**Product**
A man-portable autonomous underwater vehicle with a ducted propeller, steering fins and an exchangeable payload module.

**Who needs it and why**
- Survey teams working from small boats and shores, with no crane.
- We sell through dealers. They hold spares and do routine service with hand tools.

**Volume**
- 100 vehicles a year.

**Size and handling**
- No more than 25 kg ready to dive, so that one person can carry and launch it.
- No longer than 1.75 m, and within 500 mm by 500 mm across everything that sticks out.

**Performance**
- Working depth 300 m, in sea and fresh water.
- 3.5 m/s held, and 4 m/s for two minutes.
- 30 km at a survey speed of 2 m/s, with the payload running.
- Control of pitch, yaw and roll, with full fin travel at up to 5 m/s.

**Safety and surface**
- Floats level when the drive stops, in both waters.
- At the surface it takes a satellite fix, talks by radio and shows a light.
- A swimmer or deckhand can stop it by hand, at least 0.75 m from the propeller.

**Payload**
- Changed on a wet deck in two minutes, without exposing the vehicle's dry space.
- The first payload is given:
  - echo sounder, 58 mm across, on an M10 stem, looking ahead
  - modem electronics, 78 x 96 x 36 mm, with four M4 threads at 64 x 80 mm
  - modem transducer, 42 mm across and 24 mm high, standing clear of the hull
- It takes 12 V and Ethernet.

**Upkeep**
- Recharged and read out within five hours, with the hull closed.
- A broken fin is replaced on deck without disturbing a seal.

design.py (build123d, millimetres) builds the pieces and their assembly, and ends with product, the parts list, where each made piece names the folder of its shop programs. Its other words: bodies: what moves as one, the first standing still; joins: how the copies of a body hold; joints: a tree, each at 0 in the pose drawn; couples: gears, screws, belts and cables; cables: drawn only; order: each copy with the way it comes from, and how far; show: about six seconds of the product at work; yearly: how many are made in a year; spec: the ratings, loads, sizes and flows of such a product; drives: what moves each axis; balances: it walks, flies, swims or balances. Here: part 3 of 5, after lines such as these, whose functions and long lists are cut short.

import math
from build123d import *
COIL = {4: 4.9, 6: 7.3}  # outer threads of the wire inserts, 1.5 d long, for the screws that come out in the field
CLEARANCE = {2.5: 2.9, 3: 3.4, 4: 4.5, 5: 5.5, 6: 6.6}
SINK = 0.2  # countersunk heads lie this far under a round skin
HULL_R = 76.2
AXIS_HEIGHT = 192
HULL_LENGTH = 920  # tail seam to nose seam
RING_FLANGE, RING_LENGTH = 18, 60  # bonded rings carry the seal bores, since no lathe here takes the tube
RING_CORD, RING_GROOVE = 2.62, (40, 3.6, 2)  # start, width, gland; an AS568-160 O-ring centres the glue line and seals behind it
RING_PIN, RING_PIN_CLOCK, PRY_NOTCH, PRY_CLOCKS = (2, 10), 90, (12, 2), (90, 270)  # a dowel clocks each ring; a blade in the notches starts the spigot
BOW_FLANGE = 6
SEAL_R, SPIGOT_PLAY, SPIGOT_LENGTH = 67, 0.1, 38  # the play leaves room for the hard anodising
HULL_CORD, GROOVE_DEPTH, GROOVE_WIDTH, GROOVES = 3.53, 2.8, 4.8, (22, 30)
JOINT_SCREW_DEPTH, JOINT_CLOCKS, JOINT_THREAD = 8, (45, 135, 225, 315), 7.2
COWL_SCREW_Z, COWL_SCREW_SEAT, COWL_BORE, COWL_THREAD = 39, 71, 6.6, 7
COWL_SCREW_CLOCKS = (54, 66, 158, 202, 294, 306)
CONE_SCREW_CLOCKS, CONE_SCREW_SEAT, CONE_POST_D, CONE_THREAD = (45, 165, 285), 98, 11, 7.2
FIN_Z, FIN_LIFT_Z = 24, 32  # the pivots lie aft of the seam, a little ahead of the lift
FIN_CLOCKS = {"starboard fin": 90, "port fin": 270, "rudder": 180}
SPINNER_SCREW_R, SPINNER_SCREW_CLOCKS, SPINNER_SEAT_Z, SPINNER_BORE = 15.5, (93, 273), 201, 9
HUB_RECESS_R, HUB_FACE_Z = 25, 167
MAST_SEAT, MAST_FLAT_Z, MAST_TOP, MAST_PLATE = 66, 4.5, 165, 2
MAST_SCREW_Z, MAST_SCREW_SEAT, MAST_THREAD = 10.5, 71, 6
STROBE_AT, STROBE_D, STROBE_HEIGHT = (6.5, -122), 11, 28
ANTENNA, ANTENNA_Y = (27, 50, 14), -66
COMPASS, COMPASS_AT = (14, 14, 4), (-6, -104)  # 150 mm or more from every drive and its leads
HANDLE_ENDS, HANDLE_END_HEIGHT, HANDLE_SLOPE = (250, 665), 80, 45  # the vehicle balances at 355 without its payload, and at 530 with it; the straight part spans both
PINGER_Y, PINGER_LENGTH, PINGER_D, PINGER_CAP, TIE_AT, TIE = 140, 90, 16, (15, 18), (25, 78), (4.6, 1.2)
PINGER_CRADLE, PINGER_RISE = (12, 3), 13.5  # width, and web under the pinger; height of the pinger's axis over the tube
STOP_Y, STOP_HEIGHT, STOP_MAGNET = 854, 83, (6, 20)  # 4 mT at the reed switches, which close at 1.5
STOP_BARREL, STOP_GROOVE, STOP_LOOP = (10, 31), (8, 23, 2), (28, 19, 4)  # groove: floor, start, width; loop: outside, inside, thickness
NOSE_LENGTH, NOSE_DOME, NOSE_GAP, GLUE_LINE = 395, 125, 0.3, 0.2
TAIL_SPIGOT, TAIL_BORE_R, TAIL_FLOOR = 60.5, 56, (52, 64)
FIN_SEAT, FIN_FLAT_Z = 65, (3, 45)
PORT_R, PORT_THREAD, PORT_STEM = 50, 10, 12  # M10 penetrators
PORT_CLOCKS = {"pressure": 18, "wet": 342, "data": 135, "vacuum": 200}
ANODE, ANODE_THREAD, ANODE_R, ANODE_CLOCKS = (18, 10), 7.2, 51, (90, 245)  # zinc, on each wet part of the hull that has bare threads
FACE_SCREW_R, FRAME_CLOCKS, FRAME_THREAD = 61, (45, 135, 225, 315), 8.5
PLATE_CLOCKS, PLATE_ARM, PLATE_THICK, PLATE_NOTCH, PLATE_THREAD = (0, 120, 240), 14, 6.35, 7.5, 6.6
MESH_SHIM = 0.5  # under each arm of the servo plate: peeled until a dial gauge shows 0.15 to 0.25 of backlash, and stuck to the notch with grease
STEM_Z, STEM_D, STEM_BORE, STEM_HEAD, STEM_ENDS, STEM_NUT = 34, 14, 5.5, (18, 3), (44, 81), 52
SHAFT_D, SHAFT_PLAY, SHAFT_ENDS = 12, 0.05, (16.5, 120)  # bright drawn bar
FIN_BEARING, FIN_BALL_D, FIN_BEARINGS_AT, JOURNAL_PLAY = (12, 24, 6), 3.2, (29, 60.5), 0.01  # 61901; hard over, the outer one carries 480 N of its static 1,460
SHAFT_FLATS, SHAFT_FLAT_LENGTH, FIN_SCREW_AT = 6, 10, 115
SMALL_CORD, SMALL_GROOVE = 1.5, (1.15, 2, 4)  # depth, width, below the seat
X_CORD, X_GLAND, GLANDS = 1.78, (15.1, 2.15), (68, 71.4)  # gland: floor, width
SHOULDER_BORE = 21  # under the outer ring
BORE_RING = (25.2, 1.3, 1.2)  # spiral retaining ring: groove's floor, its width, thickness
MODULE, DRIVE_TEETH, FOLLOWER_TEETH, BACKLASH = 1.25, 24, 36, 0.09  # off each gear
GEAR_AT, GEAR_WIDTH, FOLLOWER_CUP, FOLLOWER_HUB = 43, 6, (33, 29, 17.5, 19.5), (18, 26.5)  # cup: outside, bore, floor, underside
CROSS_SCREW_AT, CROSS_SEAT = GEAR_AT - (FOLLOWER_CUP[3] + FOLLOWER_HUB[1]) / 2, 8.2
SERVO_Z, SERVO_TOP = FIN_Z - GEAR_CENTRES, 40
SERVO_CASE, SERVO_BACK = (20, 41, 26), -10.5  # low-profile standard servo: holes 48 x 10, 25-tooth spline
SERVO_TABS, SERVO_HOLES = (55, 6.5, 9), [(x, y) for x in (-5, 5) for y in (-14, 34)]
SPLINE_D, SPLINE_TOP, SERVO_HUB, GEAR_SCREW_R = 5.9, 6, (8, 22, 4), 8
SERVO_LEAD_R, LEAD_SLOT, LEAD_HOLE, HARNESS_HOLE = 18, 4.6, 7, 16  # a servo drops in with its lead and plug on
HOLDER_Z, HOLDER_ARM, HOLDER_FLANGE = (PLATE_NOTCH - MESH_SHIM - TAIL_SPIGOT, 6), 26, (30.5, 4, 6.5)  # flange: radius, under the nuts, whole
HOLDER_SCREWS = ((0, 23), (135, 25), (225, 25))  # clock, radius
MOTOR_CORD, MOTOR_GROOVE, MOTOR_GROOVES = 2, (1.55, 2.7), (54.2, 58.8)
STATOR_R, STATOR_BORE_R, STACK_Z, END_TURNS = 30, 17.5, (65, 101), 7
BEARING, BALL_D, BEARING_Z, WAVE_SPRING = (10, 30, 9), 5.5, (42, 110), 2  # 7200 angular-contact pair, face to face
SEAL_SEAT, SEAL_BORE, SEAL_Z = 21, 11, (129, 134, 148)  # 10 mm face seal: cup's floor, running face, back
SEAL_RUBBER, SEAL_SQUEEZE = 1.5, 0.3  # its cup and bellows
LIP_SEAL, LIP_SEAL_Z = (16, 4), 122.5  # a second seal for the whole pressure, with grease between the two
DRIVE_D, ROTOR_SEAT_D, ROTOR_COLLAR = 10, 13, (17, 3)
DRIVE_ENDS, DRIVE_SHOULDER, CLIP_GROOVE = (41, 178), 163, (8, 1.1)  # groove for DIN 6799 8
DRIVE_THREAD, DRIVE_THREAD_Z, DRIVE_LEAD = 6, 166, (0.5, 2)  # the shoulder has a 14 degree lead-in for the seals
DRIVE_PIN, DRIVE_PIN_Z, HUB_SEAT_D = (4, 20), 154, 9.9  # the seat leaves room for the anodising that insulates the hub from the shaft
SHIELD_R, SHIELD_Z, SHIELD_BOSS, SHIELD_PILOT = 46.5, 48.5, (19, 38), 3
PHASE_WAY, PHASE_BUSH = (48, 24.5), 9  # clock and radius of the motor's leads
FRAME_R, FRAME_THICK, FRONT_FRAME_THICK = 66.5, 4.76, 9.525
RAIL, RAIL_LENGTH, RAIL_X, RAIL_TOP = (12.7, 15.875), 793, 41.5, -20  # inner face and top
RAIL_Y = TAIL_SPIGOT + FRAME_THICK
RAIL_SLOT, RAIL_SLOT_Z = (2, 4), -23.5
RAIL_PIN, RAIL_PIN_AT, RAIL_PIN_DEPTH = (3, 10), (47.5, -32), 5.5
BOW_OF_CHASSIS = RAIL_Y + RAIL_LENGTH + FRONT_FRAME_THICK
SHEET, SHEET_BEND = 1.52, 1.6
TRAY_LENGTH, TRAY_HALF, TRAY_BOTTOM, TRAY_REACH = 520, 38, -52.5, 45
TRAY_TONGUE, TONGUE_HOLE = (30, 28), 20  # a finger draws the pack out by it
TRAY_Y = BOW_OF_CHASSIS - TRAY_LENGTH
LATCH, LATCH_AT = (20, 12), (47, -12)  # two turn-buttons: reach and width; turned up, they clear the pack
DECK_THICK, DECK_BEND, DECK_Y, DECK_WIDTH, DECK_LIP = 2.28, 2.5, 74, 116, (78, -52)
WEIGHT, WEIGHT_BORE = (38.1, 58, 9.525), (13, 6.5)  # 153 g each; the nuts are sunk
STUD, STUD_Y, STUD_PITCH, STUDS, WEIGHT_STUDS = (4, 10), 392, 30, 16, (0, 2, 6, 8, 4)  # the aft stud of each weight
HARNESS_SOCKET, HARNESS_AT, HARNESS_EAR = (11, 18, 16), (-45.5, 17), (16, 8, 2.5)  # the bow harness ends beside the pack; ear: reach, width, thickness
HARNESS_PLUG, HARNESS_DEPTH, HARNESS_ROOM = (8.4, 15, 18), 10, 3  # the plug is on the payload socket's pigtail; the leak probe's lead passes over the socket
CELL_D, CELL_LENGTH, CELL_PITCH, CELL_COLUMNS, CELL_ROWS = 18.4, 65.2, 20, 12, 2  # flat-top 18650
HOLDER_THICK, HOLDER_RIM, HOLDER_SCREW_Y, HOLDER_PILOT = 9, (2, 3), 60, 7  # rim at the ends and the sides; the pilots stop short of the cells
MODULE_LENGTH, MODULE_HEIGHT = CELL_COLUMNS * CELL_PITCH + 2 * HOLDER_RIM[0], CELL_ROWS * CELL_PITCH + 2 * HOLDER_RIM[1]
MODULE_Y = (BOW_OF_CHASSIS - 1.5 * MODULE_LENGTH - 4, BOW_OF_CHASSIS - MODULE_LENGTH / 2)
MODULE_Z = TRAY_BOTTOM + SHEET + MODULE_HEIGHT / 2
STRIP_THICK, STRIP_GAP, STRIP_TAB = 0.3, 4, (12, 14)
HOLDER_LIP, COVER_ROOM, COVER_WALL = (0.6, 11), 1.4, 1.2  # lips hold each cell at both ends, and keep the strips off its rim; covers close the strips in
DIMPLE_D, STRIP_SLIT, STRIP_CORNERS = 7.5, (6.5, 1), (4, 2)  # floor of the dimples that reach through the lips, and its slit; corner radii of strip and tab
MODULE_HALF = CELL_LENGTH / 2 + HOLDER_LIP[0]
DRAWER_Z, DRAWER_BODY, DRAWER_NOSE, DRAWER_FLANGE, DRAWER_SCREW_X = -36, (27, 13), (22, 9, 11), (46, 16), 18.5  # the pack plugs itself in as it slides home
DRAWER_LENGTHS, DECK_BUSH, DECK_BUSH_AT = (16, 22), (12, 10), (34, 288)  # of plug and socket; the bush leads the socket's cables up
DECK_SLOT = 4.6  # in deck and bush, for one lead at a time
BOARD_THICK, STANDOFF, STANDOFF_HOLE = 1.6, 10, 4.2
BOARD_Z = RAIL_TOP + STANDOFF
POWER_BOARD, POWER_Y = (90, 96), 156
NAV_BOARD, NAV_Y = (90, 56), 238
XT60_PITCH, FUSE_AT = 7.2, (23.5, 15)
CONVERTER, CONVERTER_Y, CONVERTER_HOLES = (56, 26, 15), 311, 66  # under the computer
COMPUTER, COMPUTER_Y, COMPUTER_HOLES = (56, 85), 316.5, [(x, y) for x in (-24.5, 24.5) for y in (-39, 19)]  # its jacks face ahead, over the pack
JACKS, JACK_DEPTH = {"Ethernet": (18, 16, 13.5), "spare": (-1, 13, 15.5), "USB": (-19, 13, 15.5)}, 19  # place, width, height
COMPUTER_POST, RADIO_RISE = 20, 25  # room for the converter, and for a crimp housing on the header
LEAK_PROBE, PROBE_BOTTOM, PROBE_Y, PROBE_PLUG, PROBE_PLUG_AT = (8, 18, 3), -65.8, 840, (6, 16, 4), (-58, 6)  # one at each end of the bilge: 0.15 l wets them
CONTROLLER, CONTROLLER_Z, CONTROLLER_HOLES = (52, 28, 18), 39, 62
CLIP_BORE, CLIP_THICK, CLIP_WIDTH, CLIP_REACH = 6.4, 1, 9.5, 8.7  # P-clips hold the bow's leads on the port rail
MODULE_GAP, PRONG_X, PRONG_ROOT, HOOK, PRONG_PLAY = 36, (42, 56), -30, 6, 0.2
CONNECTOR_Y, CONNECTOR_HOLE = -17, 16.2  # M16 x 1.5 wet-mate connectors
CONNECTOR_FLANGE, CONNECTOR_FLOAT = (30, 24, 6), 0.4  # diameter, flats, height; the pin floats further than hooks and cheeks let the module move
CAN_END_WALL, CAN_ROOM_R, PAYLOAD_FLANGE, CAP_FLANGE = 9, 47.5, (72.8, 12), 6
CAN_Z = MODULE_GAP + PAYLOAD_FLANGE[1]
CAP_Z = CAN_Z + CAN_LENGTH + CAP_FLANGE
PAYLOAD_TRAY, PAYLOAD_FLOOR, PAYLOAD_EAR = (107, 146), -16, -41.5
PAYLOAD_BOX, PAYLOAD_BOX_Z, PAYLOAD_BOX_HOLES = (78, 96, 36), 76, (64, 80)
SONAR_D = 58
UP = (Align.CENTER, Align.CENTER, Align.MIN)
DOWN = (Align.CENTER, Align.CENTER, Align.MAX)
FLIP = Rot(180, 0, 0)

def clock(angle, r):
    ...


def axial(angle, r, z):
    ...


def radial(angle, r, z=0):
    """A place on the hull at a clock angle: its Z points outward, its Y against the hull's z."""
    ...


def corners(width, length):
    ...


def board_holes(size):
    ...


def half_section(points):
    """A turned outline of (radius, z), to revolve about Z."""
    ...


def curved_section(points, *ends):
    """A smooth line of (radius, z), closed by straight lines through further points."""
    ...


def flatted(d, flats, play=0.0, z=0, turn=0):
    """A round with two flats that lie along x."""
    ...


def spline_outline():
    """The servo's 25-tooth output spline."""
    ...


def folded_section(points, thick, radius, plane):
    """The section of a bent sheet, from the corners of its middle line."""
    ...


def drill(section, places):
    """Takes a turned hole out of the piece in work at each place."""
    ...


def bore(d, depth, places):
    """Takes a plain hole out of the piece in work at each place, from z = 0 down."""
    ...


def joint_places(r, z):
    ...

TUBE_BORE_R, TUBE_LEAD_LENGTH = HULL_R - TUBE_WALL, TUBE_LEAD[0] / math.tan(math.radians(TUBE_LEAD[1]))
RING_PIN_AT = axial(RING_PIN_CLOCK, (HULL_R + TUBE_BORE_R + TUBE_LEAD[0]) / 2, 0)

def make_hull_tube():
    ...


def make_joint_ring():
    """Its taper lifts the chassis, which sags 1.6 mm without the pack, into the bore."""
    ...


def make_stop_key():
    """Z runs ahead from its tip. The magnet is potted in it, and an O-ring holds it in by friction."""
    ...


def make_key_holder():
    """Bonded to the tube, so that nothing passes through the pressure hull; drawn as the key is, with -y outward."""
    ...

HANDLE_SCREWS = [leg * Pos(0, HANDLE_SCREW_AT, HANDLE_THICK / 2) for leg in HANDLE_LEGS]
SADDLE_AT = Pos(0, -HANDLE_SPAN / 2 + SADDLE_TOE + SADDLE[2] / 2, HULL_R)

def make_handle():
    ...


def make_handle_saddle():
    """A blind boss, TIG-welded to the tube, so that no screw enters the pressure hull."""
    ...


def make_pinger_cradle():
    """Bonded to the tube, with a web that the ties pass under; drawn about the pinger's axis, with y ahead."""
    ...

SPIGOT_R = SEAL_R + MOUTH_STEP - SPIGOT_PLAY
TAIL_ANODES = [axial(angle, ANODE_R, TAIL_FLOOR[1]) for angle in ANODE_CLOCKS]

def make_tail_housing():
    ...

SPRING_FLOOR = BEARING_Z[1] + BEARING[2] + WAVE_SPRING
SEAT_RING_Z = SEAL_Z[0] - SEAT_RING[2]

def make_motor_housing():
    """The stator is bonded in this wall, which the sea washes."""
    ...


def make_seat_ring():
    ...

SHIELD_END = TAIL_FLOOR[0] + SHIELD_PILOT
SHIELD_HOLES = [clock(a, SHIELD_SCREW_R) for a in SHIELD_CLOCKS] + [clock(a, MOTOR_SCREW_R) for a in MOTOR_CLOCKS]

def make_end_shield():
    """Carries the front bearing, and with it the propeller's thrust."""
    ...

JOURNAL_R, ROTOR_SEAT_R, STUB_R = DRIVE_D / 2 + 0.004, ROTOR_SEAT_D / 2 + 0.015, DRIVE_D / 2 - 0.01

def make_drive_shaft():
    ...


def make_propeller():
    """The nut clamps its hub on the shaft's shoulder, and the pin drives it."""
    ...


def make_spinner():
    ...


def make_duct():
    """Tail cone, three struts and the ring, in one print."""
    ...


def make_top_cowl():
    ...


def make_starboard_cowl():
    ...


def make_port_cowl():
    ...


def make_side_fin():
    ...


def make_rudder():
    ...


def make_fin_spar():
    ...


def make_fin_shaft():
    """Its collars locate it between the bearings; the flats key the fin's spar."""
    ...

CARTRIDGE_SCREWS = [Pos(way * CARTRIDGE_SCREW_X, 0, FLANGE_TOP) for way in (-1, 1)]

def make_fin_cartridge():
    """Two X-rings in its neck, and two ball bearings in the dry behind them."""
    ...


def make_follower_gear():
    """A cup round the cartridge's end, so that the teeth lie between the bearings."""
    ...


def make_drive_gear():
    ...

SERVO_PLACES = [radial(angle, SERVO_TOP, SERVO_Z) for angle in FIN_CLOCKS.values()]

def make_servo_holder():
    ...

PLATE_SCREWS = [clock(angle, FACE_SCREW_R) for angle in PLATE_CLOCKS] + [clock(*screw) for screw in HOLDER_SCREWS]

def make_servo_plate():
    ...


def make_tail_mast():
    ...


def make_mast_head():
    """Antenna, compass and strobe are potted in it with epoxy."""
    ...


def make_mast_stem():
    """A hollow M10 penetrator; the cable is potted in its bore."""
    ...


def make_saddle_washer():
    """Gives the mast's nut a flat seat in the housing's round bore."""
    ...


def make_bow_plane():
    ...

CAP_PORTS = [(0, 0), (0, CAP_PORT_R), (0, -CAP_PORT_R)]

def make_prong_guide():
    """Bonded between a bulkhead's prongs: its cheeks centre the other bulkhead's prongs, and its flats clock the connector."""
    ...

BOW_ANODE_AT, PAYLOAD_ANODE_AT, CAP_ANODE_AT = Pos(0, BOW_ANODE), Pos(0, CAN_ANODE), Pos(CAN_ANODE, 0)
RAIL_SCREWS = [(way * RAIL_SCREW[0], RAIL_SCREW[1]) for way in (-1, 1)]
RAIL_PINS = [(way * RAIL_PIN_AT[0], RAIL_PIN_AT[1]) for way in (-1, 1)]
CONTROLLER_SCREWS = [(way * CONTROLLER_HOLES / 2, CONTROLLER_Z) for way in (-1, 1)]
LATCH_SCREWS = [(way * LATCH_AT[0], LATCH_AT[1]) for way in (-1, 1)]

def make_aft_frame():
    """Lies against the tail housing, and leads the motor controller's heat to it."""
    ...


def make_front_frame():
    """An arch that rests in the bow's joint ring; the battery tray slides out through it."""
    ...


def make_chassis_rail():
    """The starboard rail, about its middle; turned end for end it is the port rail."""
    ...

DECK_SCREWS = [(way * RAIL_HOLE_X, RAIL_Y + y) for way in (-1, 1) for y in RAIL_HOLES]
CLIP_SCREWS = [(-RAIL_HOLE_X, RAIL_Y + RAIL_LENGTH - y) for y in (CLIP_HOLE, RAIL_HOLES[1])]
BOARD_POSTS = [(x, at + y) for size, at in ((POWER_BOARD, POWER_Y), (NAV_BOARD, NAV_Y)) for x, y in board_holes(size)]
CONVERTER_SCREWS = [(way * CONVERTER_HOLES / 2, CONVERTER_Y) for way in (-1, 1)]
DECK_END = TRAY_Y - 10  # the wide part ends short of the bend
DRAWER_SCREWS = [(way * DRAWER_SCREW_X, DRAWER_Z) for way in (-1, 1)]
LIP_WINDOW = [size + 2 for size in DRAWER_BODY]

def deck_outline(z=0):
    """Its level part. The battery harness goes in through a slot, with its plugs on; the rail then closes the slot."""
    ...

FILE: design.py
def make_deck():
    """Carries the boards. Its lip stops the battery tray, and holds the pack's socket."""
    middle, lip = RAIL_TOP + DECK_THICK / 2, TRAY_Y - DECK_THICK / 2
    with BuildPart() as deck:
        extrude(folded_section([(DECK_END - 1, middle), (lip, middle), (lip, DECK_LIP[1])], DECK_THICK, DECK_BEND, Plane.YZ), DECK_LIP[0] / 2, both=True)
        extrude(deck_outline(RAIL_TOP), DECK_THICK)
        bore(CLEARANCE[3], DECK_THICK, [Pos(x, TRAY_Y, z) * Rot(-90, 0, 0) for x, z in DRAWER_SCREWS])
        with Locations((0, lip, DRAWER_Z)):
            Box(LIP_WINDOW[0], DECK_THICK, LIP_WINDOW[1], mode=Mode.SUBTRACT)
    return deck.part


HOLDER_X = MODULE_HALF - HOLDER_THICK / 2
TRAY_SCREWS = [(x, y + along) for y in MODULE_Y for x, along in corners(2 * HOLDER_X, 2 * HOLDER_SCREW_Y)]
PLUG_Y = TRAY_Y + 1 + DRAWER_LENGTHS[0] / 2
PLUG_SCREWS = [(x, PLUG_Y) for x, _ in DRAWER_SCREWS]
TRIM_STUDS = [(0, STUD_Y + k * STUD_PITCH) for k in range(STUDS)]
TRAY_HOLES = ((CLEARANCE[3], TRAY_SCREWS + PLUG_SCREWS), (STUD[0], TRIM_STUDS))


def tongue_outline(z=0):
    width, length = TRAY_TONGUE
    with BuildSketch(Plane.XY.offset(z)) as outline:
        with Locations((0, TRAY_LENGTH)):
            SlotOverall(2 * length, width, rotation=90)
        with Locations((0, TRAY_LENGTH + length - width / 2)):
            Circle(TONGUE_HOLE / 2, mode=Mode.SUBTRACT)
        with Locations((0, TRAY_LENGTH)):
            Rectangle(width, 2 * length, align=(Align.CENTER, Align.MIN), mode=Mode.INTERSECT)
    return outline.sketch


def make_battery_tray():
    wall, floor = TRAY_HALF - SHEET / 2, TRAY_BOTTOM + SHEET / 2
    hat = [(-TRAY_REACH, RAIL_SLOT_Z), (-wall, RAIL_SLOT_Z), (-wall, floor), (wall, floor), (wall, RAIL_SLOT_Z), (TRAY_REACH, RAIL_SLOT_Z)]
    with BuildPart() as tray:
        extrude(folded_section(hat, SHEET, SHEET_BEND, Plane.XZ), TRAY_LENGTH, dir=(0, 1, 0))
        extrude(tongue_outline(TRAY_BOTTOM), SHEET)
        for d, points in TRAY_HOLES:
            bore(d, SHEET, [Pos(x, y - TRAY_Y, TRAY_BOTTOM + SHEET) for x, y in points])
    return tray.part


def tray_latch_outline():
    """A turn-button about its screw, which clamps it."""
    reach, width = LATCH
    with BuildSketch() as outline:
        with Locations((reach / 2, 0)):
            SlotCenterToCenter(reach, width)
        Circle(CLEARANCE[4] / 2, mode=Mode.SUBTRACT)
    return outline.sketch


def make_tray_latch():
    with BuildPart() as latch:
        extrude(tray_latch_outline(), FRAME_THICK)
    return latch.part


WEIGHT_HOLES = [Pos(0, way * STUD_PITCH / 2, WEIGHT[2]) for way in (-1, 1)]


def make_trim_weight():
    with BuildPart() as weight:
        Box(*WEIGHT, align=UP)
        bore(CLEARANCE[4], WEIGHT[2], WEIGHT_HOLES)
        bore(*WEIGHT_BORE, WEIGHT_HOLES)
    return weight.part


def column_y(column):
    return (column - (CELL_COLUMNS - 1) / 2) * CELL_PITCH


def make_cell_holder():
    """Z points out of the module."""
    lip, lip_bore = HOLDER_LIP
    with BuildPart() as holder:
        with BuildSketch():
            RectangleRounded(MODULE_LENGTH, MODULE_HEIGHT, 3)
        extrude(amount=HOLDER_THICK / 2, both=True)
        for column in range(CELL_COLUMNS):
            places = [Pos(column_y(column), (row - 0.5) * CELL_PITCH, HOLDER_THICK / 2) for row in range(CELL_ROWS)]
            bore(lip_bore, lip, places)
            bore(CELL_D + 0.2, HOLDER_THICK, [place * Pos(0, 0, -lip) for place in places])
        bore(2.3, HOLDER_PILOT, [Pos(x, y, 0) * Rot(-math.copysign(90, y), 0, 0) for x, y in corners(2 * HOLDER_SCREW_Y, MODULE_HEIGHT)])
    return holder.part


def make_strip_cover():
    """Sealed onto a holder with silicone, over the strips; tabs and sense leads leave through its upper rim."""
    with BuildPart() as cover:
        with BuildSketch():
            RectangleRounded(MODULE_LENGTH, MODULE_HEIGHT, 3)
        extrude(amount=COVER_ROOM + COVER_WALL)
        chamfer(cover.edges().group_by(Axis.Z)[-1], SHEET_BEND / 2)  # clears the tray's bend
        with BuildSketch():
            RectangleRounded(MODULE_LENGTH - 5, MODULE_HEIGHT - 7, 3)
            for columns, width in (((0.5, 10.5), STRIP_TAB[0] + 0.6), ((1.5, 3.5, 5.5, 7.5, 9.5, 10), 1.6)):
                with Locations(*[(column_y(column), MODULE_HEIGHT / 2) for column in columns]):
                    Rectangle(width, 10)
        extrude(amount=COVER_ROOM, mode=Mode.SUBTRACT)
    return cover.part


def strip_outline(columns, tab=False):
    """Joins the cells of two or four columns."""
    with BuildSketch() as outline:
        RectangleRounded(columns * CELL_PITCH - STRIP_GAP, CELL_ROWS * CELL_PITCH - STRIP_GAP, STRIP_CORNERS[0])
        if tab:
            with Locations((0, CELL_PITCH - STRIP_GAP / 2)):
                RectangleRounded(STRIP_TAB[0], 2 * STRIP_TAB[1], STRIP_CORNERS[1])
    return outline.sketch


def over_cells(columns):
    return GridLocations(CELL_PITCH, CELL_PITCH, columns, CELL_ROWS)

def dimple(z):
    """The cone that sinks a dimple from this level."""
    return Solid.make_cone(DIMPLE_D / 2, DIMPLE_D / 2 + HOLDER_LIP[0], HOLDER_LIP[0], Plane.XY.offset(z - HOLDER_LIP[0]))


def strip(columns, tab=False):
    """A dimple lies on each cell's end, and a slit through it steers the welding current."""
    with BuildPart() as sheet:
        extrude(strip_outline(columns, tab), STRIP_THICK)
        with over_cells(columns):
            add(dimple(0))
            add(dimple(STRIP_THICK), mode=Mode.SUBTRACT)
        with BuildSketch():
            with over_cells(columns):
                SlotOverall(*STRIP_SLIT)
        extrude(amount=2 * HOLDER_LIP[0], both=True, mode=Mode.SUBTRACT)
    return sheet.part


def make_link_strip():
    return strip(4)


def make_end_strip():
    return strip(2, tab=True)


def board(size):
    with BuildPart() as laminate:
        with BuildSketch():
            Rectangle(*size)
            with Locations(*board_holes(size)):
                Circle(1.6, mode=Mode.SUBTRACT)
        extrude(amount=BOARD_THICK)
    return laminate.part


def make_power_board():
    with BuildPart() as laminate:
        add(board(POWER_BOARD))
        bore(2.4, BOARD_THICK, [Pos(*FUSE_AT, BOARD_THICK)])  # the fuse holder's peg
    return laminate.part


def make_navigator_board():
    return board(NAV_BOARD)


# ---------------------------------------------------------------- bought parts
KEY = {2.5: (2, 1.5), 3: (2.5, 2), 4: (3, 2.5), 5: (4, 3), 6: (5, 4)}  # hexagon keys: cap heads, low heads
NUT_FLATS = {2.5: 5, 3: 5.5, 4: 7, 6: 10, 8: 13, 10: 16, 16: 24}


def turned(points):
    with BuildPart() as part:
        revolve(half_section(points), Axis.Z)
    return part.part


def ring(bore_d, outside_d, height):
    return turned([(bore_d / 2, 0), (outside_d / 2, 0), (outside_d / 2, height), (bore_d / 2, height)])


def rod(d, length):
    return turned([(0, 0), (d / 2, 0), (d / 2, length), (0, length)])


def dowel(d, length):
    return turned([(0, 0), (0.4 * d, 0), (d / 2, 0.1 * d), (d / 2, length - 0.1 * d), (0.4 * d, length), (0, length)])


def insert(d, length):
    return turned([(d / 2, 0), (d / 2, -length), (d / 2 + 0.5, -length), (d / 2 + 0.5, 0)])


def coil(d):
    return turned([(d / 2, 0), (d / 2, -1.5 * d), (COIL[d] / 2, -1.5 * d), (COIL[d] / 2, 0)])


def bearing_ring(size, ball_d, outer):
    """The inner ring is drawn with its row of balls, and the outer ring with their raceway."""
    bore_d, outside_d, width = size
    pitch_r, gap = (bore_d + outside_d) / 4, 0.65 * ball_d
    with BuildPart() as part:
        add(ring(2 * pitch_r + gap, outside_d, width) if outer else ring(bore_d, 2 * pitch_r - gap, width))
        with Locations((0, 0, width / 2)):
            Torus(pitch_r, ball_d / 2 + 0.01 * outer, mode=Mode.SUBTRACT if outer else Mode.ADD)
    return part.part


def hexagon(flats, z):
    with BuildSketch(Plane.XY.offset(z)) as outline:
        RegularPolygon(flats / 2, 6, major_radius=False)
    return outline.sketch


def screw(d, length, head, key, key_depth):
    top = head[-1][1]
    with BuildPart() as part:
        revolve(half_section([(0, -length), (0.39 * d, -length), (d / 2, 0.11 * d - length), *head, (0, top)]), Axis.Z)
        extrude(hexagon(key, top), -key_depth, mode=Mode.SUBTRACT)
    return part.part


def cap_screw(d, length):
    r = {2.5: 4.5, 3: 5.5, 4: 7, 6: 10}[d] / 2
    return screw(d, length, [(d / 2, 0), (r, 0), (r, 0.9 * d), (r - 0.1 * d, d)], KEY[d][0], 0.55 * d)


def button_screw(d, length):
    r, height = (0.95 * d if d > 2.5 else 2.35), 0.55 * d
    return screw(d, length, [(d / 2, 0), (r, 0), (r, 0.15 * height), (0.9 * r, 0.4 * height), (0.43 * r, height)], KEY[d][1], 0.35 * d)


def flat_screw(d, length):
    return screw(d, length, [(d / 2, -0.62 * d), (1.12 * d, 0)], KEY[d][1], 0.4 * d)


def tapping_screw(length):
    with BuildPart() as part:
        revolve(half_section([(0, -length), (0.3, -length), (1.45, 2.3 - length), (1.45, 0), (2.75, 0), (2.75, 1.4), (1.8, 2.4), (0, 2.4)]), Axis.Z)
        with Locations(Pos(0, 0, 2.4), Pos(0, 0, 2.4) * Rot(0, 0, 90)):
            Box(3, 0.6, 1.3, align=DOWN, mode=Mode.SUBTRACT)
    return part.part


def nut(d, height, collar=0.0):
    with BuildPart() as part:
        extrude(hexagon(NUT_FLATS[d], 0), height)
        if collar:
            with Locations((0, 0, height)):
                Cone(0.47 * NUT_FLATS[d], 0.4 * NUT_FLATS[d], collar, align=UP)
        bore(d, height + collar, [Pos(0, 0, height + collar)])
    return part.part


def hex_spacer(d, height, stud):
    """Male and female: the stud points down from z = 0."""
    with BuildPart() as part:
        extrude(hexagon(NUT_FLATS[d], 0), height)
        Cylinder(d / 2, stud, align=DOWN)
        bore(d, 7, [Pos(0, 0, height)])
    return part.part


def computer_post():
    with BuildPart() as part:
        extrude(hexagon(NUT_FLATS[2.5], 0), COMPUTER_POST)
        bore(2.5, COMPUTER_POST, [Pos(0, 0, COMPUTER_POST)])
    return part.part


def o_ring(bore_d, cord):
    """As fitted: a ring in a spigot's groove is stretched a little."""
    with BuildPart() as part:
        Torus((bore_d + cord) / 2, cord / 2)
    return part.part


def x_ring():
    lobe = X_CORD / 4
    with BuildPart() as part:
        with BuildSketch(Plane.XZ):
            with Locations(((SHAFT_D + X_GLAND[0]) / 4, 0)):
                Rectangle(2.6 * lobe, 2.6 * lobe)
                with GridLocations(2 * lobe + 0.1, 2 * lobe + 0.1, 2, 2):
                    Circle(lobe - 0.05)
        revolve(axis=Axis.Z)
    return part.part


def snap_bush(hole, bore_d, length):
    """Its barb catches behind the wall that it lines."""
    r = hole / 2
    return turned([(bore_d / 2, -1), (r + 0.8, -1), (r + 0.8, 0), (r - 0.05, 0), (r - 0.05, length), (r + 0.35, length), (r - 0.3, length + 1.5), (bore_d / 2, length + 1.5)])


def split_bush():
    """It is slipped over the leads, and snapped in with its gap turned from the deck's slot."""
    with BuildPart() as bush:
        add(snap_bush(*DECK_BUSH, DECK_THICK))
        Box(DECK_BUSH[0], DECK_SLOT, DECK_BUSH[0], align=(Align.MAX, Align.CENTER, Align.CENTER), mode=Mode.SUBTRACT)
    return bush.part


def lip_seal():
    """Its open side faces the face seal."""
    r, width = LIP_SEAL[0] / 2 + 0.02, LIP_SEAL[1]
    return turned([(STUB_R + 0.3, 0), (r, 0), (r, width), (r - 0.8, width), (r - 0.8, 1.2), (STUB_R + 0.8, 1.2), (STUB_R + 0.8, width), (STUB_R, width), (STUB_R, 2)])


def seal_cup():
    """The rubber cup in which the face seal's ceramic seat is pushed into the motor housing."""
    inner, outer, height = SEAL_SEAT / 2 - SEAL_RUBBER, SEAL_SEAT / 2 + SEAL_SQUEEZE, SEAL_Z[1] - SEAL_Z[0] - 0.5
    return turned([(SEAL_BORE / 2, 0), (outer, 0), (outer, height), (inner, height), (inner, 1), (SEAL_BORE / 2, 1)])


def face_groove(stem_d):
    """Takes the groove for an O-ring out from under the head in work."""
    add(ring(stem_d + 0.6, stem_d + 0.6 + 2 * SMALL_GROOVE[1], SMALL_GROOVE[0]), mode=Mode.SUBTRACT)


def e_clip():
    with BuildPart() as part:
        add(ring(CLIP_GROOVE[0], 16, 1))
        Box(10, 6.5, 1, align=(Align.MIN, Align.CENTER, Align.MIN), mode=Mode.SUBTRACT)
    return part.part


def stator():
    (front, back), r = STACK_Z, STATOR_R - 0.03
    return turned([(STATOR_BORE_R, front), (19, front), (19, front - END_TURNS), (28, front - END_TURNS), (28, front), (r, front),
                   (r, back), (28, back), (28, back + END_TURNS), (19, back + END_TURNS), (19, back), (STATOR_BORE_R, back)])


def servo_case():
    width, length, height = SERVO_CASE
    with BuildPart() as case:
        with BuildSketch():
            with Locations((0, SERVO_BACK + length / 2)):
                RectangleRounded(width, length, 1.5)
        extrude(amount=-height)
        with BuildSketch(Plane.XY.offset(-SERVO_TABS[2])):
            with Locations((0, SERVO_BACK + length / 2)):
                RectangleRounded(width - 2, SERVO_TABS[0], 1.5)
            with Locations(*SERVO_HOLES):
                Circle(1.7, mode=Mode.SUBTRACT)
        extrude(amount=SERVO_TABS[2] - SERVO_TABS[1])
        Cylinder(6, 1.5, align=UP)
        bore(SPLINE_D + 0.1, 6.5, [Pos(0, 0, 1.5)])
    return case.part


def servo_output():
    with BuildPart() as output:
        Cylinder(SPLINE_D / 2, 5, align=DOWN)
        extrude(spline_outline(), SPLINE_TOP, dir=(0, 0, 1))
        bore(3, 6, [Pos(0, 0, SPLINE_TOP)])
    return output.part


def servo_hub():
    """From the drive gear's underside."""
    boss, disc, thick = SERVO_HUB
    with BuildPart() as hub:
        revolve(half_section([(1.6, -1), (boss / 2 - 0.02, -1), (boss / 2 - 0.02, GEAR_WIDTH), (disc / 2, GEAR_WIDTH), (disc / 2, GEAR_WIDTH + thick), (1.6, GEAR_WIDTH + thick)]), Axis.Z)
        extrude(Pos(0, 0, -1) * spline_outline(), SERVO_TOP + SPLINE_TOP - GEAR_AT + 1, dir=(0, 0, 1), mode=Mode.SUBTRACT)
        bore(3, thick, [Pos(way * GEAR_SCREW_R, 0, GEAR_WIDTH + thick) for way in (-1, 1)])
    return hub.part


def port_fitting(length, nose_d=12, stem=PORT_STEM):
    """An M10 bulkhead fitting; the stem points to -z."""
    with BuildPart() as fitting:
        revolve(half_section([(0, -stem), (PORT_THREAD / 2, -stem), (PORT_THREAD / 2, 0), (8, 0), (8, 7), (nose_d / 2, 7), (nose_d / 2, length), (0, length)]), Axis.Z)
        with Locations((8, 0, 7), (-8, 0, 7)):
            Box(2, 16, 5, align=DOWN, mode=Mode.SUBTRACT)
        face_groove(PORT_THREAD)
    return fitting.part


def port_plug(d, length, nose_d):
    """A cap or plug on the nose of its port."""
    with BuildPart() as plug:
        revolve(half_section([(0, 0), (d / 2, 0), (d / 2, length - 1), (d / 2 - 1, length), (0, length)]), Axis.Z)
        bore(nose_d, 9, [FLIP])
    return plug.part


def wet_mate(pin):
    """Half of a right-angle connector; the halves meet on the hull's axis."""
    pin_r = 6 - CONNECTOR_FLOAT
    with BuildPart() as half:
        extrude(flatted(*CONNECTOR_FLANGE[:2], turn=90), CONNECTOR_FLANGE[2])
        Cylinder(12, MODULE_GAP - 8, align=UP)
        Cylinder(8, 21, align=DOWN)
        face_groove(16)
        face = radial(0, -CONNECTOR_Y, MODULE_GAP / 2)
        with Locations(face):
            Cylinder(9, -CONNECTOR_Y, align=DOWN)
            if pin:
                add(turned([(0, 0), (pin_r, 0), (pin_r, 7), (pin_r - 1.2, 9.5), (0, 9.5)]))
        if not pin:
            drill(half_section([(0, 0), (7, 0), (6, -1.5), (6, -10), (0, -10)]), [face])
    return half.part


def drawer_plug():
    """On the tray's floor, with its shrouded contacts pointing aft; z = 0 is their level."""
    length, floor, (width, height, reach) = DRAWER_LENGTHS[0], TRAY_BOTTOM + SHEET - DRAWER_Z, DRAWER_NOSE
    with BuildPart() as plug:
        with Locations((0, 0, floor)):
            Box(DRAWER_FLANGE[0], length, 6, align=UP)
            Box(DRAWER_BODY[0], length, DRAWER_BODY[1] / 2 - floor, align=UP)
        Box(width - 0.2, length / 2 + reach, height - 0.2, align=(Align.CENTER, Align.MAX, Align.CENTER))
        chamfer(plug.edges().group_by(Axis.Y)[0], 1.5)
        bore(3, 6, [Pos(x, 0, floor) * FLIP for x, _ in DRAWER_SCREWS])
    return plug.part


def drawer_socket():
    """Behind the deck's lip, with its mouth at y = 0."""
    ahead = (Align.CENTER, Align.MAX, Align.CENTER)
    with BuildPart() as socket:
        Box(DRAWER_BODY[0], DRAWER_LENGTHS[1], DRAWER_BODY[1], align=ahead)
        with Locations((0, -DECK_THICK, 0)):
            Box(DRAWER_FLANGE[0], 6, DRAWER_FLANGE[1], align=ahead)
        Box(DRAWER_NOSE[0], DRAWER_NOSE[2], DRAWER_NOSE[1], align=ahead, mode=Mode.SUBTRACT)
        bore(3, 6, [Pos(x, -DECK_THICK, 0) * Rot(-90, 0, 0) for x, _ in DRAWER_SCREWS])
    return socket.part


def tab_sleeve():
    """Sealed over an end strip's tab and its lead."""
    foot, tab_top = MODULE_HEIGHT / 2, CELL_PITCH - STRIP_GAP / 2 + STRIP_TAB[1]
    with BuildPart() as sleeve:
        with BuildSketch(Plane.XZ.offset(-foot)):
            with Locations((0, STRIP_THICK / 2)):
                SlotOverall(STRIP_TAB[0] + 2, 5)
        extrude(amount=foot - tab_top - 1)
        with Locations((0, tab_top, 0)):
            Box(STRIP_TAB[0], STRIP_TAB[1], STRIP_THICK, align=(Align.CENTER, Align.MAX, Align.MIN), mode=Mode.SUBTRACT)
        bore(4, 4, [Pos(0, tab_top + 1, STRIP_THICK / 2) * Rot(-90, 0, 0)])
    return sleeve.part


def pinger():
    r, (cap_d, cap) = PINGER_D / 2, PINGER_CAP
    return turned([(0, 0), (cap_d / 2 - 2, 0), (cap_d / 2, 2), (cap_d / 2, cap), (r, cap), (r, PINGER_LENGTH - 2), (r - 2, PINGER_LENGTH), (0, PINGER_LENGTH)])


def sonar():
    length = NOSE_LENGTH - CAP_Z
    with BuildPart() as head:
        revolve(curved_section([(SONAR_D / 2, length - 10), (20, length - 4.5), (10, length - 1.1), (0, length)],
                               (0, -PORT_STEM), (PORT_THREAD / 2, -PORT_STEM), (PORT_THREAD / 2, 0), (18, 0), (18, 40), (SONAR_D / 2, 55)), Axis.Z)
        face_groove(PORT_THREAD)
    return head.part


def cased_unit(size, hole_pitch, ribs):
    """A converter or controller in a ribbed case with two feet, standing on z = 0."""
    width, length, height = size
    with BuildPart() as unit:
        Box(width, length, height, align=UP)
        with BuildSketch():
            SlotCenterToCenter(hole_pitch, 9)
        extrude(amount=2.5)
        bore(CLEARANCE[3], 2.5, [Pos(way * hole_pitch / 2, 0, 2.5) for way in (-1, 1)])
        with Locations((0, 0, height)):
            with GridLocations(4, 1, ribs, 1):
                Box(2, length, 3, align=DOWN, mode=Mode.SUBTRACT)
    return unit.part


def bought_board(outline, holes, d, parts):
    """A bought board: outline (x, y, width, length), and its larger parts (x, y, width, length, height)."""
    with BuildPart() as unit:
        with BuildSketch():
            with Locations(outline[:2]):
                RectangleRounded(*outline[2:], 3)
            with Locations(*holes):
                Circle(d / 2, mode=Mode.SUBTRACT)
        extrude(amount=BOARD_THICK)
        for x, y, width, length, height in parts:
            with Locations((x, y, BOARD_THICK)):
                Box(width, length, height, align=UP)
    return unit.part


def computer():
    """The jacks' mouths open at its forward edge."""
    jacks = [(x, (COMPUTER[1] - JACK_DEPTH) / 2, width, JACK_DEPTH, height) for x, width, height in JACKS.values()]
    with BuildPart() as unit:
        add(bought_board((0, 0, *COMPUTER), COMPUTER_HOLES, 2.75, [(0, -12, 15, 15, 2.4), (24.5, -10, 5, 50, 8.5), *jacks]))
        for x, width, height in JACKS.values():
            with Locations((x, COMPUTER[1] / 2, BOARD_THICK + height / 2)):
                Box(width - 3, 20, height - 5, mode=Mode.SUBTRACT)
    return unit.part


def block(size):
    with BuildPart() as unit:
        Box(*size, align=UP)
    return unit.part


def probe_plug():
    with BuildPart() as plug:
        Box(*PROBE_PLUG, align=UP)
        bore(CLEARANCE[3], PROBE_PLUG[2], [FLIP])
    return plug.part


def harness_socket():
    """Its mouth lies at z = 0, and its ear behind the front frame."""
    reach, width, thick = HARNESS_EAR
    with BuildPart() as socket:
        Box(*HARNESS_SOCKET, align=UP)
        with BuildSketch(Plane.XY.offset(FRONT_FRAME_THICK)):
            SlotCenterPoint((0, -reach / 2), (0, 0), width)
        extrude(amount=thick)
        bore(CLEARANCE[3], thick, [Pos(0, -reach, FRONT_FRAME_THICK + thick)])
        Box(*HARNESS_PLUG[:2], HARNESS_DEPTH, align=UP, mode=Mode.SUBTRACT)
    return socket.part


def harness_plug():
    """Drawn as the socket is, with its latch's thumb piece inboard."""
    with BuildPart() as plug:
        with Locations((0, 0, HARNESS_DEPTH)):
            Box(*HARNESS_PLUG, align=DOWN)
        with Locations((HARNESS_PLUG[0] / 2, 0, -1)):
            Box(4, 6, 6, align=DOWN)
    return plug.part


def payload_box():
    with BuildPart() as unit:
        Box(*PAYLOAD_BOX, align=UP)
        fillet(unit.edges().filter_by(Axis.Z), 4)
        bore(4, 12, [Pos(x, y, 0) * FLIP for x, y in corners(*PAYLOAD_BOX_HOLES)])
    return unit.part


def cable_tie():
    """Drawn tight round the pinger, whose axis is at the origin, and the web of its cradle."""
    (width, thick), (web_width, web), r = TIE, PINGER_CRADLE, PINGER_D / 2
    with BuildSketch(Plane.XZ) as held:
        with BuildLine():
            left, right = clock(-100.9, r), clock(100.9, r)
            ThreePointArc(left, (0, r), right)
            Polyline(right, (web_width / 2, -r - web), (-web_width / 2, -r - web), left)
        make_face()
    with BuildPart() as tie:
        with BuildSketch(Plane.XZ):
            add(held.sketch_local)
            offset(amount=thick)
            with Locations((0, r + 2.5)):
                Rectangle(7, 5)
            add(held.sketch_local, mode=Mode.SUBTRACT)
        extrude(amount=width / 2, both=True)
    return tie.part


def cable_clip():
    """About its screw, with the loop toward +x."""
    with BuildPart() as clip:
        with BuildSketch(Plane.XZ):
            with Locations((-4, 0)):
                Rectangle(4 + CLIP_REACH, 2 * CLIP_THICK, align=(Align.MIN, Align.MIN))
            with Locations((CLIP_REACH, CLIP_BORE / 2 + CLIP_THICK + 0.1)):
                Circle(CLIP_BORE / 2 + CLIP_THICK)
                Circle(CLIP_BORE / 2, mode=Mode.SUBTRACT)
        extrude(amount=CLIP_WIDTH / 2, both=True)
        bore(CLEARANCE[4], 2 * CLIP_THICK, [Pos(0, 0, 2 * CLIP_THICK)])
    return clip.part


def cell():
    """The plus cap lies level with the can's shoulder."""
    r, top = CELL_D / 2, CELL_LENGTH
    return turned([(0, 0), (r - 0.4, 0), (r, 0.5), (r, top - 0.5), (r - 0.4, top), (6.5, top), (6.5, top - 1), (4.5, top - 1), (4, top), (0, top)])


# ---------------------------------------------------------------- places in the vehicle
AXIS = Pos(0, 0, AXIS_HEIGHT)
TAIL = AXIS * Rot(90, 0, 0)
AHEAD = AXIS * Rot(0, 0, 180) * Rot(90, 0, 0)
BOW = Pos(0, HULL_LENGTH, 0) * AHEAD
PAYLOAD = BOW * Pos(0, 0, MODULE_GAP) * FLIP
CAP = BOW * Pos(0, 0, CAP_Z)
FINS = [TAIL * radial(angle, 0, FIN_Z) for angle in FIN_CLOCKS.values()]
SERVOS = [TAIL * place for place in SERVO_PLACES]
DRIVE_GEARS = [place * Pos(0, 0, GEAR_AT - SERVO_TOP) * Rot(0, 0, 180 / DRIVE_TEETH) for place in SERVOS]
HANDLE = AXIS * Pos(0, sum(HANDLE_ENDS) / 2, 0)
PINGER = AXIS * Pos(0, PINGER_Y, HULL_R + PINGER_RISE)
PAYLOAD_TRAY_AT = BOW * Pos(0, 0, CAN_Z + SPIGOT_LENGTH)
PAYLOAD_BOX_AT = PAYLOAD_TRAY_AT * radial(0, PAYLOAD_FLOOR, PAYLOAD_BOX_Z)
MODULES = [AXIS * Pos(0, y, MODULE_Z) for y in MODULE_Y]
DECK_TOP = RAIL_TOP + DECK_THICK
COMPUTER_Z = DECK_TOP + COMPUTER_POST
RADIO_Z = COMPUTER_Z + BOARD_THICK + RADIO_RISE
BMS_AT = MODULES[0] * Pos(0, 0, MODULE_HEIGHT / 2)
BMS_HOLES = corners(2 * HOLDER_X, 2 * HOLDER_SCREW_Y)
CONTROLLER_AT = TAIL * Pos(0, CONTROLLER_Z, -RAIL_Y) * FLIP


def across(y):
    """A plate across the hull, drawn as the tail's pieces are, with its forward face at y."""
    return TAIL * Pos(0, 0, -y)


def cell_place(module, column, row):
    """Every two columns are one parallel group, and the groups lie head to foot."""
    return module * Pos(0, column_y(column), (row - 0.5) * CELL_PITCH) * Rot(0, 90 if column // 2 % 2 else -90, 0) * Pos(0, 0, -CELL_LENGTH / 2)


def strip_place(module, side, first, columns):
    return module * Pos(side * MODULE_HALF, column_y(first + (columns - 1) / 2), 0) * Rot(0, 0, 90 * side) * Rot(90, 0, 0)


CELLS = [(m, column, row) for m in range(2) for column in range(CELL_COLUMNS) for row in range(CELL_ROWS)]
LINKS = [(m, side, first) for m in range(2) for side, firsts in ((-1, (0, 4, 8)), (1, (2, 6))) for first in firsts]
ENDS = [(m, 1, first) for m in range(2) for first in (0, CELL_COLUMNS - 2)]
HOLDERS = [module * Pos(side * HOLDER_X, 0, 0) * Rot(0, 0, 90 * side) * Rot(90, 0, 0) for module in MODULES for side in (-1, 1)]
RINGS = [AHEAD, BOW * Pos(0, 0, -BOW_FLANGE) * FLIP]
STOP = AXIS * Pos(0, STOP_Y - STOP_MAGNET[1] / 2, STOP_HEIGHT) * Rot(-90, 0, 0)
ANODES = [TAIL * place for place in TAIL_ANODES] + [BOW * BOW_ANODE_AT, PAYLOAD * PAYLOAD_ANODE_AT, CAP * CAP_ANODE_AT]
LATCHES = [across(BOW_OF_CHASSIS + FRAME_THICK) * Pos(x, z) * Rot(0, 0, 180 * (x > 0)) for x, z in LATCH_SCREWS]
DATA_PORT = TAIL * axial(PORT_CLOCKS["data"], PORT_R, TAIL_FLOOR[1])
PROBE_FLOOR = -math.sqrt(TUBE_BORE_R**2 - (LEAK_PROBE[0] / 2) ** 2)
COIL_SINK = Pos(0, 0, -0.3)
SMALL_RING_Z = -SMALL_GROOVE[2] - SMALL_GROOVE[1] / 2
SEALED_SPIGOTS = [TAIL, BOW * Pos(0, 0, -BOW_FLANGE), PAYLOAD * Pos(0, 0, -PAYLOAD_FLANGE[1]), CAP * Pos(0, 0, -CAP_FLANGE)]
PORTS = [TAIL * axial(angle, PORT_R, TAIL_FLOOR[1]) for angle in PORT_CLOCKS.values()] + [CAP * Pos(*port) for port in CAP_PORTS]
FACE_RING = Pos(0, 0, SMALL_GROOVE[0] / 2)
WEIGHTS = [AXIS * Pos(0, STUD_Y + (k + 0.5) * STUD_PITCH, TRAY_BOTTOM) * FLIP for k in WEIGHT_STUDS]

if __name__ == "__main__":
    joint_ring, saddle, side_fin, spar, fin_shaft = make_joint_ring(), make_handle_saddle(), make_side_fin(), make_fin_spar(), make_fin_shaft()
    cartridge, follower, drive_gear, bow_plane = make_fin_cartridge(), make_follower_gear(), make_drive_gear(), make_bow_plane()
    rail, weight, cell_holder, link_strip, end_strip = make_chassis_rail(), make_trim_weight(), make_cell_holder(), make_link_strip(), make_end_strip()
    strip_cover, latch, guide = make_strip_cover(), make_tray_latch(), make_prong_guide()

    def many(part, places):
        return [place * part for place in places]

    def each(frames, *places):
        return [frame * place for frame in frames for place in places]

    def on_deck(points, z):
        return [AXIS * Pos(x, y, z) for x, y in points]

    assembly = Compound(children=[
        # hull
        AHEAD * Pos(0, 0, RING_FLANGE) * make_hull_tube(),  # Hull tube-1
        *many(joint_ring, RINGS),  # Joint ring
        *many(o_ring(138, RING_CORD), each(RINGS, Pos(0, 0, RING_GROOVE[0] + RING_GROOVE[1] / 2))),  # Ring seal
        *many(dowel(*RING_PIN), each(RINGS, Pos(0, 0, RING_FLANGE - RING_PIN[1] / 2) * RING_PIN_AT)),  # Ring pin
        *many(flat_screw(4, 14), each(RINGS, *joint_places(HULL_R - SINK, JOINT_SCREW_DEPTH))),  # Joint screw
        *many(coil(4), [place * COIL_SINK for place in each(RINGS, *joint_places(SPIGOT_R, JOINT_SCREW_DEPTH))]),  # Joint insert
        *many(o_ring(128, HULL_CORD), each(SEALED_SPIGOTS[:2], *[Pos(0, 0, -z - GROOVE_WIDTH / 2) for z in GROOVES])),  # Hull seal
        *many(saddle, [HANDLE * Rot(0, 0, turn) * SADDLE_AT for turn in (0, 180)]),  # Handle saddle
        HANDLE * make_handle(),  # Handle-1
        *many(flat_screw(5, 16), each([HANDLE], *HANDLE_SCREWS)),  # Handle screw
        PINGER * make_pinger_cradle(),  # Pinger cradle-1
        PINGER * Rot(-90, 0, 0) * pinger(),  # Pinger-1
        *many(cable_tie(), [PINGER * Pos(0, y, 0) for y in TIE_AT]),  # Cable tie
        STOP * make_key_holder(),  # Key holder-1
        STOP * make_stop_key(),  # Stop key-1
        STOP * Pos(0, 0, 0.5) * rod(*STOP_MAGNET),  # Key magnet-1
        STOP * Pos(0, 0, STOP_GROOVE[1] + STOP_GROOVE[2] / 2) * o_ring(7.7, SMALL_CORD),  # Key ring-1
        # tail housing and its ports
        TAIL * make_tail_housing(),  # Tail housing-1
        TAIL * axial(PORT_CLOCKS["pressure"], PORT_R, TAIL_FLOOR[1]) * port_fitting(10),  # Pressure sensor-1
        TAIL * axial(PORT_CLOCKS["wet"], PORT_R, TAIL_FLOOR[1]) * port_fitting(14, 6),  # Wet sensor-1
        DATA_PORT * port_fitting(16, 11),  # Data port-1
        DATA_PORT * Pos(0, 0, 7) * port_plug(16, 42, 11),  # Port cap-1
        TAIL * axial(PORT_CLOCKS["vacuum"], PORT_R, TAIL_FLOOR[1]) * port_fitting(24, 14),  # Vacuum valve-1
        *many(o_ring(11, SMALL_CORD), each(PORTS, FACE_RING)),  # Port seal
        *many(ring(CLEARANCE[4], *ANODE), ANODES),  # Anode
        *many(button_screw(4, 16), each(ANODES, Pos(0, 0, ANODE[1]))),  # Anode screw
        # propeller drive
        TAIL * make_motor_housing(),  # Motor housing-1
        *many(o_ring(72.5, MOTOR_CORD), [TAIL * Pos(0, 0, z + MOTOR_GROOVE[1] / 2) for z in MOTOR_GROOVES]),  # Motor seal
        TAIL * stator(),  # Stator-1
        TAIL * Pos(0, 0, STACK_Z[0]) * ring(ROTOR_SEAT_D, 2 * STATOR_BORE_R - 1, STACK_Z[1] - STACK_Z[0]),  # Rotor-1
        TAIL * make_drive_shaft(),  # Drive shaft-1
        *many(bearing_ring(BEARING, BALL_D, False), [TAIL * Pos(0, 0, z) for z in BEARING_Z]),  # Bearing inner
        *many(bearing_ring(BEARING, BALL_D, True), [TAIL * Pos(0, 0, z) for z in BEARING_Z]),  # Bearing outer
        TAIL * Pos(0, 0, SPRING_FLOOR - WAVE_SPRING) * ring(23, 29.5, WAVE_SPRING),  # Wave spring-1
        TAIL * make_end_shield(),  # End shield-1
        TAIL * axial(*PHASE_WAY, SHIELD_Z) * snap_bush(PHASE_BUSH, LEAD_HOLE, SHIELD_END - SHIELD_Z),  # Lead bush-1
        *many(cap_screw(3, 8), [TAIL * Pos(x, y, SHIELD_Z) * FLIP for x, y in SHIELD_HOLES]),  # Shield screw
        TAIL * Pos(0, 0, LIP_SEAL_Z) * lip_seal(),  # Lip seal-1
        TAIL * Pos(0, 0, SEAT_RING_Z) * make_seat_ring(),  # Seat ring-1
        TAIL * Pos(0, 0, SEAL_Z[0]) * seal_cup(),  # Seal cup-1
        TAIL * Pos(0, 0, SEAL_Z[0] + 1) * ring(SEAL_BORE, SEAL_SEAT - 2 * SEAL_RUBBER, SEAL_Z[1] - SEAL_Z[0] - 1),  # Seal seat-1
        TAIL * Pos(0, 0, SEAL_Z[1]) * ring(2 * (STUB_R + SEAL_RUBBER), 19, SEAL_Z[2] - SEAL_Z[1]),  # Seal head-1
        TAIL * Pos(0, 0, SEAL_Z[1] + 2) * ring(2 * (STUB_R - SEAL_SQUEEZE), 2 * (STUB_R + SEAL_RUBBER), SEAL_Z[2] - SEAL_Z[1] - 2),  # Seal bellows-1
        TAIL * Pos(0, 0, SEAL_Z[2]) * e_clip(),  # Seal clip-1
        TAIL * radial(90, -DRIVE_PIN[1] / 2, DRIVE_PIN_Z) * dowel(*DRIVE_PIN),  # Drive pin-1
        TAIL * make_propeller(),  # Propeller-1
        TAIL * Pos(0, 0, HUB_FACE_Z) * ring(6.4, 12, 1.6),  # Propeller washer-1
        TAIL * Pos(0, 0, HUB_FACE_Z + 1.6) * nut(DRIVE_THREAD, 5.2, 1.8),  # Propeller nut-1
        TAIL * make_spinner(),  # Spinner-1
        *many(cap_screw(4, 40), [TAIL * axial(a, SPINNER_SCREW_R, SPINNER_SEAT_Z) for a in SPINNER_SCREW_CLOCKS]),  # Spinner screw
        # fairing
        TAIL * make_duct(),  # Duct-1

        *many(cap_screw(4, 40), [TAIL * axial(a, PORT_R, CONE_SCREW_SEAT) for a in CONE_SCREW_CLOCKS]),  # Duct screw
        TAIL * make_top_cowl(),  # Top cowl-1
        TAIL * make_starboard_cowl(),  # Starboard cowl-1
        TAIL * make_port_cowl(),  # Port cowl-1
        *many(button_screw(3, 8), [TAIL * radial(a, COWL_SCREW_SEAT, COWL_SCREW_Z) for a in COWL_SCREW_CLOCKS]),  # Cowl screw
        # fins: starboard, port, rudder
        *many(side_fin, FINS[:2]),  # Side fin
        FINS[2] * make_rudder(),  # Rudder-1
        *many(spar, each(FINS, radial(0, -SHAFT_FLATS / 2, FIN_SCREW_AT) * Rot(0, 0, 30))),  # Fin spar
        *many(cap_screw(3, 16), each(FINS, radial(0, SHAFT_FLATS / 2, FIN_SCREW_AT))),  # Fin screw
        *many(fin_shaft, FINS),  # Fin shaft
        *many(cartridge, FINS),  # Fin cartridge
        *many(flat_screw(3, 8), each(FINS, *CARTRIDGE_SCREWS)),  # Cartridge screw
        *many(o_ring(26.4, SMALL_CORD), each(FINS, Pos(0, 0, FIN_SEAT + SMALL_RING_Z))),  # Cartridge seal
        *many(x_ring(), each(FINS, *[Pos(0, 0, z + X_GLAND[1] / 2) for z in GLANDS])),  # Shaft seal
        *many(bearing_ring(FIN_BEARING, FIN_BALL_D, False), each(FINS, *[Pos(0, 0, z) for z in FIN_BEARINGS_AT])),  # Fin bearing inner
        *many(bearing_ring(FIN_BEARING, FIN_BALL_D, True), each(FINS, *[Pos(0, 0, z) for z in FIN_BEARINGS_AT])),  # Fin bearing outer
        *many(ring(SHOULDER_BORE, BORE_RING[0], BORE_RING[2]), each(FINS, Pos(0, 0, FIN_BEARINGS_AT[0] - BORE_RING[2]))),  # Bore ring
        *many(follower, each(FINS, Pos(0, 0, GEAR_AT))),  # Follower gear
        *many(cap_screw(3, 12), each(FINS, radial(0, CROSS_SEAT, CROSS_SCREW_AT))),  # Cross screw
        # servo module
        *many(servo_case(), SERVOS),  # Servo
        *many(servo_output(), [place * Pos(0, 0, SERVO_TOP - GEAR_AT) for place in DRIVE_GEARS]),  # Servo output
        *many(servo_hub(), DRIVE_GEARS),  # Servo hub
        *many(drive_gear, DRIVE_GEARS),  # Drive gear
        *many(flat_screw(3, 10), each(DRIVE_GEARS, *[Pos(way * GEAR_SCREW_R, 0, 0) * FLIP for way in (-1, 1)])),  # Gear screw
        *many(button_screw(3, 12), each(DRIVE_GEARS, Pos(0, 0, GEAR_WIDTH + SERVO_HUB[2]))),  # Hub screw
        *many(tapping_screw(9.5), each(SERVOS, *[Pos(x, y, -SERVO_TABS[1]) for x, y in SERVO_HOLES])),  # Servo screw
        TAIL * make_servo_holder(),  # Servo holder-1
        TAIL * Pos(0, 0, HOLDER_Z[0] - PLATE_THICK) * make_servo_plate(),  # Servo plate-1
        *many(flat_screw(3, 12), [TAIL * Pos(x, y, HOLDER_Z[0] - PLATE_THICK) * FLIP for x, y in PLATE_SCREWS[:3]]),  # Plate screw
        *many(ring(3.2, 7, MESH_SHIM), [TAIL * Pos(x, y, HOLDER_Z[0]) for x, y in PLATE_SCREWS[:3]]),  # Mesh shim
        *many(flat_screw(3, 16), [TAIL * Pos(x, y, HOLDER_Z[0] - PLATE_THICK) * FLIP for x, y in PLATE_SCREWS[3:]]),  # Holder screw
        *many(nut(3, 2.4, 1.6), [TAIL * axial(a, r, HOLDER_Z[0] + HOLDER_FLANGE[1]) for a, r in HOLDER_SCREWS]),  # Holder nut
        # tail mast
        AXIS * make_tail_mast(),  # Tail mast-1
        AXIS * make_mast_head(),  # Mast head-1
        AXIS * Pos(0, ANTENNA_Y, MAST_TOP) * block(ANTENNA),  # Antenna-1
        AXIS * Pos(*COMPASS_AT, MAST_TOP) * block(COMPASS),  # Compass-1
        AXIS * Pos(*STROBE_AT, MAST_TOP) * turned([(0, 0), (STROBE_D / 2, 0), (STROBE_D / 2, STROBE_HEIGHT - 1), (STROBE_D / 2 - 1, STROBE_HEIGHT), (0, STROBE_HEIGHT)]),  # Strobe-1
        AXIS * Pos(0, -STEM_Z, 0) * make_mast_stem(),  # Mast stem-1
        AXIS * Pos(0, -STEM_Z, MAST_SEAT + SMALL_RING_Z) * o_ring(11.5, SMALL_CORD),  # Stem seal-1
        AXIS * Pos(0, -STEM_Z, 0) * make_saddle_washer(),  # Saddle washer-1
        AXIS * Pos(0, -STEM_Z, STEM_NUT) * FLIP * nut(10, 5),  # Mast nut-1
        AXIS * Pos(0, -MAST_SCREW_Z, MAST_SCREW_SEAT) * button_screw(3, 10),  # Mast screw-1
        # chassis
        across(RAIL_Y) * make_aft_frame(),  # Aft frame-1
        *many(cap_screw(4, 12), [TAIL * axial(a, FACE_SCREW_R, -RAIL_Y) * FLIP for a in FRAME_CLOCKS]),  # Frame screw
        *many(rail, [AXIS * Pos(0, RAIL_Y + RAIL_LENGTH / 2, 0) * Rot(0, 0, turn) for turn in (0, 180)]),  # Chassis rail
        across(BOW_OF_CHASSIS) * make_front_frame(),  # Front frame-1
        *many(flat_screw(4, 16), [across(TAIL_SPIGOT) * Pos(*p) for p in RAIL_SCREWS]),  # Rail screw
        *many(button_screw(4, 20), [across(BOW_OF_CHASSIS) * Pos(*p) * FLIP for p in RAIL_SCREWS]),  # Arch screw
        *many(dowel(*RAIL_PIN), [across(y) * Pos(*p) for y in (RAIL_Y + RAIL_PIN_DEPTH, RAIL_Y + RAIL_LENGTH + RAIL_PIN[1] - RAIL_PIN_DEPTH) for p in RAIL_PINS]),  # Rail pin
        AXIS * make_deck(),  # Deck-1
        *many(button_screw(4, 10), on_deck(DECK_SCREWS, DECK_TOP)),  # Deck screw
        *many(latch, LATCHES),  # Tray latch
        *many(button_screw(4, 14), [across(BOW_OF_CHASSIS + FRAME_THICK) * Pos(*p) * FLIP for p in LATCH_SCREWS]),  # Latch screw
        # electronics
        *many(ring(3, STANDOFF_HOLE, STANDOFF), on_deck(BOARD_POSTS, RAIL_TOP)),  # Standoff
        AXIS * Pos(0, POWER_Y, BOARD_Z) * make_power_board(),  # Power board-1
        AXIS * Pos(0, NAV_Y, BOARD_Z) * make_navigator_board(),  # Navigator board-1
        *many(button_screw(3, 6), on_deck(BOARD_POSTS, BOARD_Z + BOARD_THICK)),  # Board screw
        CONTROLLER_AT * cased_unit(CONTROLLER, CONTROLLER_HOLES, 4),  # Motor controller-1
        AXIS * Pos(0, CONVERTER_Y, DECK_TOP) * cased_unit(CONVERTER, CONVERTER_HOLES, 8),  # Servo converter-1
        *many(button_screw(3, 6), [CONTROLLER_AT * Pos(x, 0, 2.5) for x, _ in CONTROLLER_SCREWS]),  # Controller screw
        *many(button_screw(3, 10), on_deck(CONVERTER_SCREWS, DECK_TOP + 2.5)),  # Converter screw
        *many(nut(3, 2.4, 1.6), [place * FLIP for place in on_deck(CONVERTER_SCREWS, RAIL_TOP)]),  # Converter nut
        *many(cable_clip(), on_deck(CLIP_SCREWS, RAIL_TOP)),  # Cable clip
        *many(button_screw(4, 10), on_deck(CLIP_SCREWS, RAIL_TOP + 2 * CLIP_THICK)),  # Clip screw
